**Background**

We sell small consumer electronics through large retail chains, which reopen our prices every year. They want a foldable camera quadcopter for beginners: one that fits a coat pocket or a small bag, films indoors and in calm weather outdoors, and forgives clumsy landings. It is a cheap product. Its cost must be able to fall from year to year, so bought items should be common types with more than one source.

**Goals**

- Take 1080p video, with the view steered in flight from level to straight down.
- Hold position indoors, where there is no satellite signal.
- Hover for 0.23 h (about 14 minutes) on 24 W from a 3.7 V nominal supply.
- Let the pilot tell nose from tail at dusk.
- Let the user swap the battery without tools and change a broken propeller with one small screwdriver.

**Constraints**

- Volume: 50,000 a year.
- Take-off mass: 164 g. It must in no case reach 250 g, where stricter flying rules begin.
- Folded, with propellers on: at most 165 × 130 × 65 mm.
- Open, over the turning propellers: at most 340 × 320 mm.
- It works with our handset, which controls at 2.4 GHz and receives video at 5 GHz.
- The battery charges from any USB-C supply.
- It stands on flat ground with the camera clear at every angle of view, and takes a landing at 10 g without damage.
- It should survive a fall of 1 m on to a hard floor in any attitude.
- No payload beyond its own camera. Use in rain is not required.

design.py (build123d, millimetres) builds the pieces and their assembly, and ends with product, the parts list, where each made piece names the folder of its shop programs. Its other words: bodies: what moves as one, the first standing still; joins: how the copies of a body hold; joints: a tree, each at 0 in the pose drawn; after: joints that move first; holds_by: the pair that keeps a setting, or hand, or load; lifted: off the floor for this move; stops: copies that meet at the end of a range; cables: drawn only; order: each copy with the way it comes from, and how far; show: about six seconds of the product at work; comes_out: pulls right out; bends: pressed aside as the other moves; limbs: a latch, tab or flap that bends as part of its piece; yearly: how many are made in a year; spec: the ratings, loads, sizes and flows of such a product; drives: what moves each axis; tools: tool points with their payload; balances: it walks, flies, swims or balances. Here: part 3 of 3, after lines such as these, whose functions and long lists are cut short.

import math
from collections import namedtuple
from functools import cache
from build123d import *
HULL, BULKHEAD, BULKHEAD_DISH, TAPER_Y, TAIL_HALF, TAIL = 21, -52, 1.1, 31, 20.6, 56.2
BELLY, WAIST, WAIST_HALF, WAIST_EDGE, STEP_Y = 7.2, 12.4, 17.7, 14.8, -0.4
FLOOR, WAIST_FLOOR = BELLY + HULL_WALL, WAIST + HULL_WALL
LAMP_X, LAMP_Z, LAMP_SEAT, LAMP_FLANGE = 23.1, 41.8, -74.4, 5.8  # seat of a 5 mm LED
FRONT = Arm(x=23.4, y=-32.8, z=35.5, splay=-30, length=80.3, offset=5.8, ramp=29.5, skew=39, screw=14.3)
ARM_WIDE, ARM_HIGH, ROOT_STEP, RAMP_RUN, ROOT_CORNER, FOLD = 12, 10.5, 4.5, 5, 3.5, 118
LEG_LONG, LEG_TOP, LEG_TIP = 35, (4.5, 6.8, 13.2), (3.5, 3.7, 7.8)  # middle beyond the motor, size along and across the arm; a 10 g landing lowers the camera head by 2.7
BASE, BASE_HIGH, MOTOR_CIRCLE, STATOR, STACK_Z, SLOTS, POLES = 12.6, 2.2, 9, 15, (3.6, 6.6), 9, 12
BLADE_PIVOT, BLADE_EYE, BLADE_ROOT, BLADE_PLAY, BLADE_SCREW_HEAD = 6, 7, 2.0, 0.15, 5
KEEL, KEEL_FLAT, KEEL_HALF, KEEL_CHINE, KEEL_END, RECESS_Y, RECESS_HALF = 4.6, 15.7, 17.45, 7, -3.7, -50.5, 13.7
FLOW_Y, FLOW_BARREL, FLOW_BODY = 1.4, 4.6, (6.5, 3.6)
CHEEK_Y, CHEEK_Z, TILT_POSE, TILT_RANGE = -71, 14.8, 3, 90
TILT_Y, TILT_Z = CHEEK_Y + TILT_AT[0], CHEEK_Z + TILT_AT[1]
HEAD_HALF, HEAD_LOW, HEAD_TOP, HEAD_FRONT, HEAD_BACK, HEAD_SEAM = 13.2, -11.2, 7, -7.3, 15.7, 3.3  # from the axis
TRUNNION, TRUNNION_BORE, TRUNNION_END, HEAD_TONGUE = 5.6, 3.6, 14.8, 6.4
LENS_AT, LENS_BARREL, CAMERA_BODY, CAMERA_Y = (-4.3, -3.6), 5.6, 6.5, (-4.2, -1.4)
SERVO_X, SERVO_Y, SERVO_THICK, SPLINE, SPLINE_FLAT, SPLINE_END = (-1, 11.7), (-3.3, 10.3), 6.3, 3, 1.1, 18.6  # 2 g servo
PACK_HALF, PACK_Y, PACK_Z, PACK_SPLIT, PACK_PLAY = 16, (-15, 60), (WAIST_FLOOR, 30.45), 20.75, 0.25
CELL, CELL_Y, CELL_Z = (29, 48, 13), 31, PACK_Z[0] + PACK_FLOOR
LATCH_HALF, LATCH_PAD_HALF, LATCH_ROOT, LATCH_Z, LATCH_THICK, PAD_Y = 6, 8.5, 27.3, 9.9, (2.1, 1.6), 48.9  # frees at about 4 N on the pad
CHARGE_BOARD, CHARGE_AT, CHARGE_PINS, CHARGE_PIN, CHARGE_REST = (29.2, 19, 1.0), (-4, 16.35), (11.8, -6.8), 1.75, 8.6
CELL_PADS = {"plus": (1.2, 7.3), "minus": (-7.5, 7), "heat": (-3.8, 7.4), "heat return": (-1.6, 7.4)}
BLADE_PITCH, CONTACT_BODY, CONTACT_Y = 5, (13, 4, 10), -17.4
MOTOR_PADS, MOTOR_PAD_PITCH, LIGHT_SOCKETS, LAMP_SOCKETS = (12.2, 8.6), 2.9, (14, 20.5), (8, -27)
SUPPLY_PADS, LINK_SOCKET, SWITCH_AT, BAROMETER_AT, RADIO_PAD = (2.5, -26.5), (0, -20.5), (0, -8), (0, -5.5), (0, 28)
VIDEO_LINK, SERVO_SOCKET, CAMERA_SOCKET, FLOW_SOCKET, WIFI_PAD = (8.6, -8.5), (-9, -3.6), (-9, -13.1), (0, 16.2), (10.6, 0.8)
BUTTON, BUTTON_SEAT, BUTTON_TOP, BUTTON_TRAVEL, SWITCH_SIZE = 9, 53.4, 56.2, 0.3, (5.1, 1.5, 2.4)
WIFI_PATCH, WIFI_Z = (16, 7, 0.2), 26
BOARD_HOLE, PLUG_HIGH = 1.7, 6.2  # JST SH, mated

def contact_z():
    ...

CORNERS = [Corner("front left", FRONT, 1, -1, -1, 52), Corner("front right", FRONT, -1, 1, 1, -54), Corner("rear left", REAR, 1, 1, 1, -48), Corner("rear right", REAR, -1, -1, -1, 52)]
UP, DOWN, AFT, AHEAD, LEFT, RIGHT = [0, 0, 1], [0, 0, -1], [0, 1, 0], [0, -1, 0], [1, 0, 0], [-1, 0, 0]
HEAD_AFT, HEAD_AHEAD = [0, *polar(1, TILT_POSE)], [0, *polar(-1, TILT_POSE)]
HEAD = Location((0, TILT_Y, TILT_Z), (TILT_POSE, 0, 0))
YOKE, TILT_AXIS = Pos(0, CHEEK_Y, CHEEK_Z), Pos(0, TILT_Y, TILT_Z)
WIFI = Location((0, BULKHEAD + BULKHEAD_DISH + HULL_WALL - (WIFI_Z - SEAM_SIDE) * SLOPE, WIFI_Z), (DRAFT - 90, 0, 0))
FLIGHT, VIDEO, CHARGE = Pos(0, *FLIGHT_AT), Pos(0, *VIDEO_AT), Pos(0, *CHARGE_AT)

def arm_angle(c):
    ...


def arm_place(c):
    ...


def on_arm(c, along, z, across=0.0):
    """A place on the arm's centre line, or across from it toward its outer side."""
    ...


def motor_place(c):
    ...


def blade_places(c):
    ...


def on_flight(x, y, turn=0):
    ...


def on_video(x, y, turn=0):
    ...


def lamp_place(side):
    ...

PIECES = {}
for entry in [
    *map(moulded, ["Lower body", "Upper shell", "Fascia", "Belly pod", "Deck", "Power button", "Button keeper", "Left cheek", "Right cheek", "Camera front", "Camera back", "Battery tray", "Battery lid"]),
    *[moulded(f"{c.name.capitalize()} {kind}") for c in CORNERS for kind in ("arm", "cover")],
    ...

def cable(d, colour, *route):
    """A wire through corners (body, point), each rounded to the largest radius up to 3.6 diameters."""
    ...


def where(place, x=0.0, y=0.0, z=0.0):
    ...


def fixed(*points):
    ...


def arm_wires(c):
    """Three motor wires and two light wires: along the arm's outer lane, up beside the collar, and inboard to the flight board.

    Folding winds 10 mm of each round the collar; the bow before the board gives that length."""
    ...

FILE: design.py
def head_wires():
    """Camera flex and servo lead: out through the idle trunnion and back along the right yoke arm."""
    in_head = lambda *points: [("camera", where(HEAD, *p)) for p in points]
    lane = -(RECESS_HALF + KEEL_HALF) / 2
    yoke = lambda dy, dz: fixed((lane - 1.8, TILT_Y + dy, TILT_Z + dz), (lane - 0.8, CHEEK_Y + 2.4, CHEEK_Z + dz), (lane, CHEEK_Y + 7, CHEEK_Z + dz - 1), (lane, BULKHEAD - 3, 10.4 + dz))
    mouth = where(on_video(*CAMERA_SOCKET), -2.2, 0, 0.8)
    wires = [cable(0.3, "orange", *in_head((LENS_AT[0], CAMERA_Y[1], -1.1), (LENS_AT[0], -0.2, -1.1), (-TRUNNION_END, -0.2, -1.1)), *yoke(-0.2, -1.2), *fixed((lane + 0.6, mouth[1], mouth[2]), mouth))]
    for k in (-1, 0, 1):
        plug = where(on_video(*SERVO_SOCKET), 0, k, PLUG_HIGH)
        wires.append(cable(0.5, ("red", "yellow", "black")[k], *in_head((SERVO_X[0], 0.4, 0.3 + 0.6 * k), (-HEAD_HALF, 0.4, 0.3 + 0.6 * k)), *yoke(0.4, 0.3 + 0.6 * k),
                           *fixed((lane - 0.3, -32.5 + 0.6 * k, 11.4), (-10, -32.5 + 0.6 * k, 11.6), (-9.5, -34.5 + 0.6 * k, 19 - 0.3 * k), (*plug[:2], 19 - 0.3 * k), plug)))
    return wires


def body_wires():
    wires = []
    for side, colour in ((1, "red"), (-1, "black")):
        x, pad_at, face = side * BLADE_PITCH / 2, where(on_flight(side * SUPPLY_PADS[0], SUPPLY_PADS[1])), CONTACT_Y - CONTACT_BODY[1] / 2
        wires.append(cable(1.5, colour, *fixed((x, face, contact_z()), (x, face - 6, contact_z()), (x, face - 6, 43.6), (*pad_at[:2], 43.6), pad_at)))
        for k in (-1, 1):
            lead, plug = where(lamp_place(side), 1.25 * k, 0, -4), where(on_flight(side * LAMP_SOCKETS[0], LAMP_SOCKETS[1]), k / 2, 0, PLUG_HIGH)
            wires.append(cable(0.5, "red" if k > 0 else "black", *fixed(lead, (lead[0], -62, LAMP_Z), (plug[0], -48, 46), (*plug[:2], 46), plug)))
    for k in range(4):
        low, high = where(on_video(*VIDEO_LINK), 0, k - 1.5, PLUG_HIGH), where(on_flight(*LINK_SOCKET), k - 1.5, 0, PLUG_HIGH)
        wires.append(cable(0.6, ("yellow", "white", "black", "red")[k], *fixed(low, (*low[:2], 30), (high[0], -30, 48.5), (*high[:2], 48.5), high)))
    # the flow camera's flex leaves it aft and returns over it, so it is plugged in with the camera held above its seat
    flex, back, over = where(on_video(*FLOW_SOCKET), 0, 2.2, 0.8), FLOW_Y + FLOW_BODY[0] / 2, WAIST_FLOOR - 0.6
    wires.append(cable(0.3, "orange", *fixed((0, back, flex[2]), (0, back + 7, flex[2]), (0, back + 7, over), (0, flex[1] + 4.6, over), (0, flex[1] + 2, flex[2]), flex)))
    wifi, feed = where(on_video(*WIFI_PAD)), where(WIFI, 5, 0, WIFI_PATCH[2])
    wires.append(cable(0.8, "grey", *fixed(wifi, (*wifi[:2], WIFI_Z), (wifi[0], -38, WIFI_Z), (feed[0], -44, WIFI_Z), feed)))
    for (x, y), d, colour in zip(CELL_PADS.values(), (1.5, 1.5, 0.4, 0.4), ("red", "black", "white", "white")):
        land = where(CHARGE, x, y, CHARGE_BOARD[2])
        wires.append(cable(d, colour, *[("battery", p) for p in ((x, CELL_Y - CELL[1] / 2, 24), (*land[:2], 24), land)]))
    return wires


# ================================================================ bodies, joints and the order of assembly
def copies(name, k, each=1):
    """The copies of a piece that belong to the k-th of several like groups."""
    return [f"{name}-{k * each + n + 1}" for n in range(each)]


def put(names, way=None, travel=25, **more):
    return {"put": [names] if isinstance(names, str) else names, **({"from": way, "travel": travel} if way else {}), **more}


def group(name, *steps):
    return {"group": name, "steps": list(steps)}


ROTOR_STOW, BLADE_STOW, BLADE_RANGE, LATCH_LIFT = 45, (115, -50), [-90, 123], 4.5
BODIES = {"frame": ["Lower body-1"]}
JOINTS, STOPS, DRIVES, BENDS, ARM_STEPS, BLADE_STEPS, STOWED = [], [], [], [], [], [], {}
for k, c in enumerate(CORNERS):
    shell, cover, colour = f"{c.name.capitalize()} arm-1", f"{c.name.capitalize()} cover-1", "Green" if c.arm is FRONT else "Red"
    strip, lights, leaf_copy = f"{colour} lens-{k % 2 + 1}", f"{colour} light board-{k % 2 + 1}", f"Detent leaf-{k + 1}"
    motor, bell_copy, hub_copy = [*copies("Motor stator", k), *copies("Motor winding", k), *copies("Motor bearing", k, 2)], f"Motor bell-{k + 1}", f"Hub-{k + 1}"
    blades, axis = copies("CCW blade" if c.spin > 0 else "CW blade", k // 2, 2), [0, 0, c.spin]
    BODIES[f"{c.name} arm"] = [shell, cover, strip, lights, *motor, *copies("Cover screw", k), *copies("Neck screw", k), *copies("Motor screw", k, 3)]
    BODIES[f"{c.name} rotor"] = [bell_copy, hub_copy, *copies("Blade screw", k, 2)]
    stowed = {f"{c.name} rotor": (c.spin * (arm_angle(c) - c.blades) + ROTOR_STOW) % 360, **{f"{c.name} blade {n + 1}": a for n, a in enumerate(BLADE_STOW)}}
    STOWED[c.name] = stowed
    JOINTS.append({"name": f"{c.name} fold", "type": "hinge", "on": "frame", "moves": f"{c.name} arm", "at": where(arm_place(c), 0, 0, (ROOT_STEP + ARM_HIGH) / 2), "axis": [0, 0, -c.hand],
                   "range": [0, FOLD], "lifted": True, "holds_by": [leaf_copy, shell],
                   "after": dict(stowed)})  # an order of use, not a lock: the blades are laid in first, and only the detent holds the arm
    JOINTS.append({"name": f"{c.name} rotor", "type": "hinge", "on": f"{c.name} arm", "moves": f"{c.name} rotor", "at": where(motor_place(c), 0, 0, STACK_Z[0]), "axis": axis})
    for n, place in enumerate(blade_places(c)):
        BODIES[f"{c.name} blade {n + 1}"] = [blades[n]]
        JOINTS.append({"name": f"{c.name} blade {n + 1}", "type": "hinge", "on": f"{c.name} rotor", "moves": f"{c.name} blade {n + 1}", "at": where(place, 0, 0, BLADE_ROOT / 2), "axis": axis,
                       "range": BLADE_RANGE, "holds_by": "load"})
    STOPS += [{"joint": f"{c.name} fold", "at": end, "between": [shell, "Upper shell-1" if c.arm is FRONT else "Lower body-1"]} for end in (0, FOLD)]
    DRIVES.append({"joint": f"{c.name} rotor", "by": [motor[0], bell_copy], "rated": 0.007, "peak": 0.01, "speed": 63000})
    BENDS += [[leaf_copy, shell], [f"Wave washer-{k + 1}", shell]]
    ARM_STEPS += [group(f"{c.name} cover", put(cover), put(strip, UP), put(lights, UP)),
                  group(f"{c.name} arm", put(shell), put([*motor, bell_copy], UP), put(copies("Motor screw", k, 3), DOWN), put(f"@{c.name} cover", DOWN),
                        put(copies("Cover screw", k), DOWN), put(copies("Neck screw", k), UP)),
                  put(f"@{c.name} arm", UP, 50), put(copies("Wave washer", k), UP)]
    BLADE_STEPS += [put(hub_copy, UP), put(blades, UP), put(copies("Blade screw", k, 2), UP)]

for joint in JOINTS:  # the rear arms fold first
    if joint["name"] in ("front left fold", "front right fold"):
        rear = joint["name"].replace("front", "rear")
        joint["after"] |= {**STOWED[rear.removesuffix(" fold")], rear: FOLD}

BODIES |= {"camera": ["Camera front-1", "Camera back-1", "Nose camera-1", "Servo case-1", *copies("Head screw", 0, 2)],
           "battery": ["Battery tray-1", "Battery lid-1", "Cell-1", "Cell pad-1", "Charge board-1", "Battery socket-1"],
           "button": ["Power button-1", "Switch plunger-1"]}
FLIGHT_PLUGS, VIDEO_PLUGS = [*copies("Light plug", 0, 6), "Link plug-1"], ["Link plug-2", "Servo plug-1", *copies("Flex socket", 0, 2)]
ROTORS, FOLDS = [f"{c.name} rotor" for c in CORNERS], [f"{c.name} fold" for c in CORNERS]
ALL_STOWED = {name: angle + 720 * (name in ROTORS) for stowed in STOWED.values() for name, angle in stowed.items()}

product = {
    "name": "Folding camera quadcopter",
    "yearly": 50000,
    "pieces": PIECES,
    "bodies": BODIES,
    "joins": [*[[lamp, "Fascia-1", "glue"] for lamp in copies("Headlight", 0, 2)], ["Flow camera-1", "Lower body-1", "glue"], ["Barometer foam-1", "Deck-1", "glue"],
              ["Wi-Fi antenna-1", "Lower body-1", "glue"], ["Power button-1", "Switch plunger-1", "rests"],
              ["Battery lid-1", "Battery tray-1", "weld"], ["Cell pad-1", "Cell-1", "glue"], ["Servo output-1", "Left cheek-1", "press"], ["Servo case-1", "Camera back-1", "press"],
              ["Battery socket-1", "Charge board-1", "solder"],
              *[[part, "Flight board-1", "solder"] for part in (*FLIGHT_PLUGS, "Switch body-1", "Radio antenna-1")], *[[part, "Video board-1", "solder"] for part in VIDEO_PLUGS]],
    "joints": [
        *JOINTS,
        {"name": "camera tilt", "type": "hinge", "on": "frame", "moves": "camera", "at": where(TILT_AXIS), "axis": LEFT, "range": [-TILT_POSE, TILT_RANGE - TILT_POSE]},
        {"name": "battery", "type": "slide", "on": "frame", "moves": "battery", "at": [0, CELL_Y, PACK_SPLIT], "axis": AFT, "range": [0, 74], "comes_out": True, "lifted": True,
         "after": {"battery latch": LATCH_LIFT}, "holds_by": ["Battery tray-1", "Lower body-1"]},
        {"name": "power button", "type": "slide", "on": "frame", "moves": "button", "at": where(on_flight(*SWITCH_AT), 0, 0, SWITCH_SIZE[1]), "axis": DOWN, "range": [0, BUTTON_TRAVEL],
         "holds_by": ["Switch plunger-1", "Switch body-1"]},
    ],
    "limbs": [{"name": "battery latch", "of": "Battery tray-1", "box": [[-LATCH_PAD_HALF - 0.2, LATCH_ROOT + 2.8, BELLY - 0.2], [LATCH_PAD_HALF + 0.2, TAIL + 0.2, PACK_Z[0] - 1]],
               "at": [0, LATCH_ROOT + 2.8, LATCH_Z + LATCH_THICK[0] / 2], "axis": LEFT, "range": [0, LATCH_LIFT]}],
    "stops": [*STOPS, {"joint": "power button", "at": 0, "between": ["Switch plunger-1", "Switch body-1"]}, {"joint": "power button", "at": BUTTON_TRAVEL, "between": ["Switch plunger-1", "Switch body-1"]},
              {"joint": "battery", "at": 0, "between": ["Battery tray-1", "Lower body-1"]}],
    "bends": BENDS,
    "drives": [*DRIVES, {"joint": "camera tilt", "by": ["Servo output-1", "Servo case-1"], "rated": 0.005, "peak": 0.015, "speed": 60}],
    "tools": [{"on": "Nose camera-1", "at": where(HEAD, LENS_AT[0], HEAD_FRONT, LENS_AT[1]), "payload_kg": 0}],
    "balances": True,
    # Each rotor lifts 0.43 N in hover at 8,100 rpm and 4.2 mN m, and 0.72 N at 10,500 rpm and 7.1 mN m: 1.7 times the weight in all.
    # That takes 3.7 A a motor and the cell's 3.7 V: 2.33 back EMF, 0.89 in winding, bridge and wires, and 0.47 in the 30 milliohm of pack and contacts.
    # VBAT, 3.7 V, 6.5 A in hover, 16 A at full throttle and 18 A at most, by the firmware: cell > 20 A fuse and protection on the charge board > blade contacts > two 20 AWG wires > flight board.
    # VSW, 3.7 V, 0.9 A: VBAT behind the latch that the power button sets and clears; it feeds the regulator, the lights and the link cable.
    # 2.8 V, 0.1 A: regulator on the flight board, for the flight controller, inertial sensor, barometer and radio.
    # 3.3 V, 0.4 A: a boost stage to 3.8 V and a regulator on the video board, and 1.1 V, 0.3 A: a step-down converter there, for the image processor, Wi-Fi and both cameras.
    # Each motor: its own three-phase bridge (5 A) and controller on VBAT; three wires through the arm, soldered to marked pads before the board is screwed down. Position comes from back EMF.
    # Arm lights, behind a 0.35 A resettable fuse, and headlights, behind their resistors: a transistor on the flight board for each group; two wires each.
    # Tilt servo: VSW and a pulse from the video board; three wires through the idle trunnion. Its potentiometer is inside it.
    # Nose and flow cameras: flex leads to the video board, which talks to the flight board over the four-wire link cable.
    # Charging: 5 V by USB-C in the battery's side, with the battery pulled out; 1.5 A where the supply offers it on the CC lines, otherwise 0.5 A.
    # Stop: the bridges' common enable line is pulled low, and is high only while the power latch is set and a watchdog chip gets the firmware's pulse.
    # The button clears the latch without firmware; the watchdog acts after 0.1 s without a pulse and restarts the firmware with the motors stopped.
    # On the remote's stop command the firmware switches all bridges off; only pulling the battery isolates the aircraft.
    "cables": [*(wire for c in CORNERS for wire in arm_wires(c)), *head_wires(), *body_wires()],
    "order": [
        put("Lower body-1"),
        put("Wi-Fi antenna-1", AFT, 15),
        group("nose", put("Fascia-1"), put(copies("Headlight", 0, 2), AHEAD)),
        put("@nose", AHEAD, 30),
        put(copies("Nose screw", 0, 2), DOWN, 50),
        group("head", put("Camera back-1"), put(["Servo case-1", "Servo output-1"], HEAD_AHEAD),
              group("face", put("Camera front-1"), put("Nose camera-1", HEAD_AFT)), put("@face", HEAD_AHEAD), put(copies("Head screw", 0, 2), HEAD_AFT)),
        group("video", put("Video board-1"), put(VIDEO_PLUGS, UP)),
        group("pod", put("Belly pod-1"), put("Belly lens-1", UP), put("@video", UP), put(copies("Video board screw", 0, 2), UP), put("@head", UP, 30),
              put("Left cheek-1", LEFT), put("Right cheek-1", RIGHT), put(copies("Cheek screw", 0, 2), UP)),
        put("@pod", DOWN, 30),
        put(copies("Pod screw", 0, 4), UP, 45),
        put("Flow camera-1", UP, 45),
        put("Contact block-1", UP, 45),
        put("Deck-1", UP, 30),
        put([*copies("Deck screw", 0, 4), "Barometer foam-1"], UP),
        put(copies("Detent leaf", 0, 4), UP, 45),
        *ARM_STEPS,
        group("flight", put("Flight board-1"), put([*FLIGHT_PLUGS, "Radio antenna-1"], UP), put(["Switch body-1", "Switch plunger-1"], UP)),
        put("@flight", UP),
        put(copies("Flight board screw", 0, 4), UP),
        group("top", put("Upper shell-1"), put("Power button-1", DOWN, 45), put("Button keeper-1", DOWN, 45), put(copies("Keeper screw", 0, 2), DOWN, 45)),
        put("@top", UP, 45),
        put(copies("Pivot screw", 0, 4), DOWN, 50),
        *BLADE_STEPS,
        group("charger", put("Charge board-1"), put("Battery socket-1", UP)),
        group("battery", put("Battery tray-1"), put("@charger", UP), put("Cell-1", UP), put("Cell pad-1", UP), put("Battery lid-1", UP)),
        put("@battery", AFT, 80),
    ],
    "show": [
        {"move": {**dict.fromkeys(ROTORS, 360), "camera tilt": TILT_RANGE - TILT_POSE}, "seconds": 1.2, "steady": True},
        {"move": {**dict.fromkeys(ROTORS, 720), "camera tilt": 0}, "seconds": 1.2, "steady": True},
        {"move": ALL_STOWED, "seconds": 0.8},
        {"move": dict.fromkeys(FOLDS[2:], FOLD), "seconds": 1},
        {"move": dict.fromkeys(FOLDS[:2], FOLD), "seconds": 1},
        {"move": dict.fromkeys(FOLDS[:2], 0), "seconds": 0.7},
        {"move": dict.fromkeys(FOLDS[2:], 0), "seconds": 0.7},
    ],
    "spec": {"grams": 164, "volts": 3.7, "watts": 24, "run_hours": 0.23,
             # each rotor's thrust on a full cell, and a landing at 10 g on the front legs
             "loads": [*[{"on": bell, "newtons": 0.9, "way": UP} for bell in copies("Motor bell", 0, 4)],
                       *[{"on": f"{c.name.capitalize()} cover-1", "newtons": 3, "way": UP, "at": where(on_arm(c, c.arm.length + LEG_TIP[0], -LEG_LONG))} for c in CORNERS[:2]]]},
}
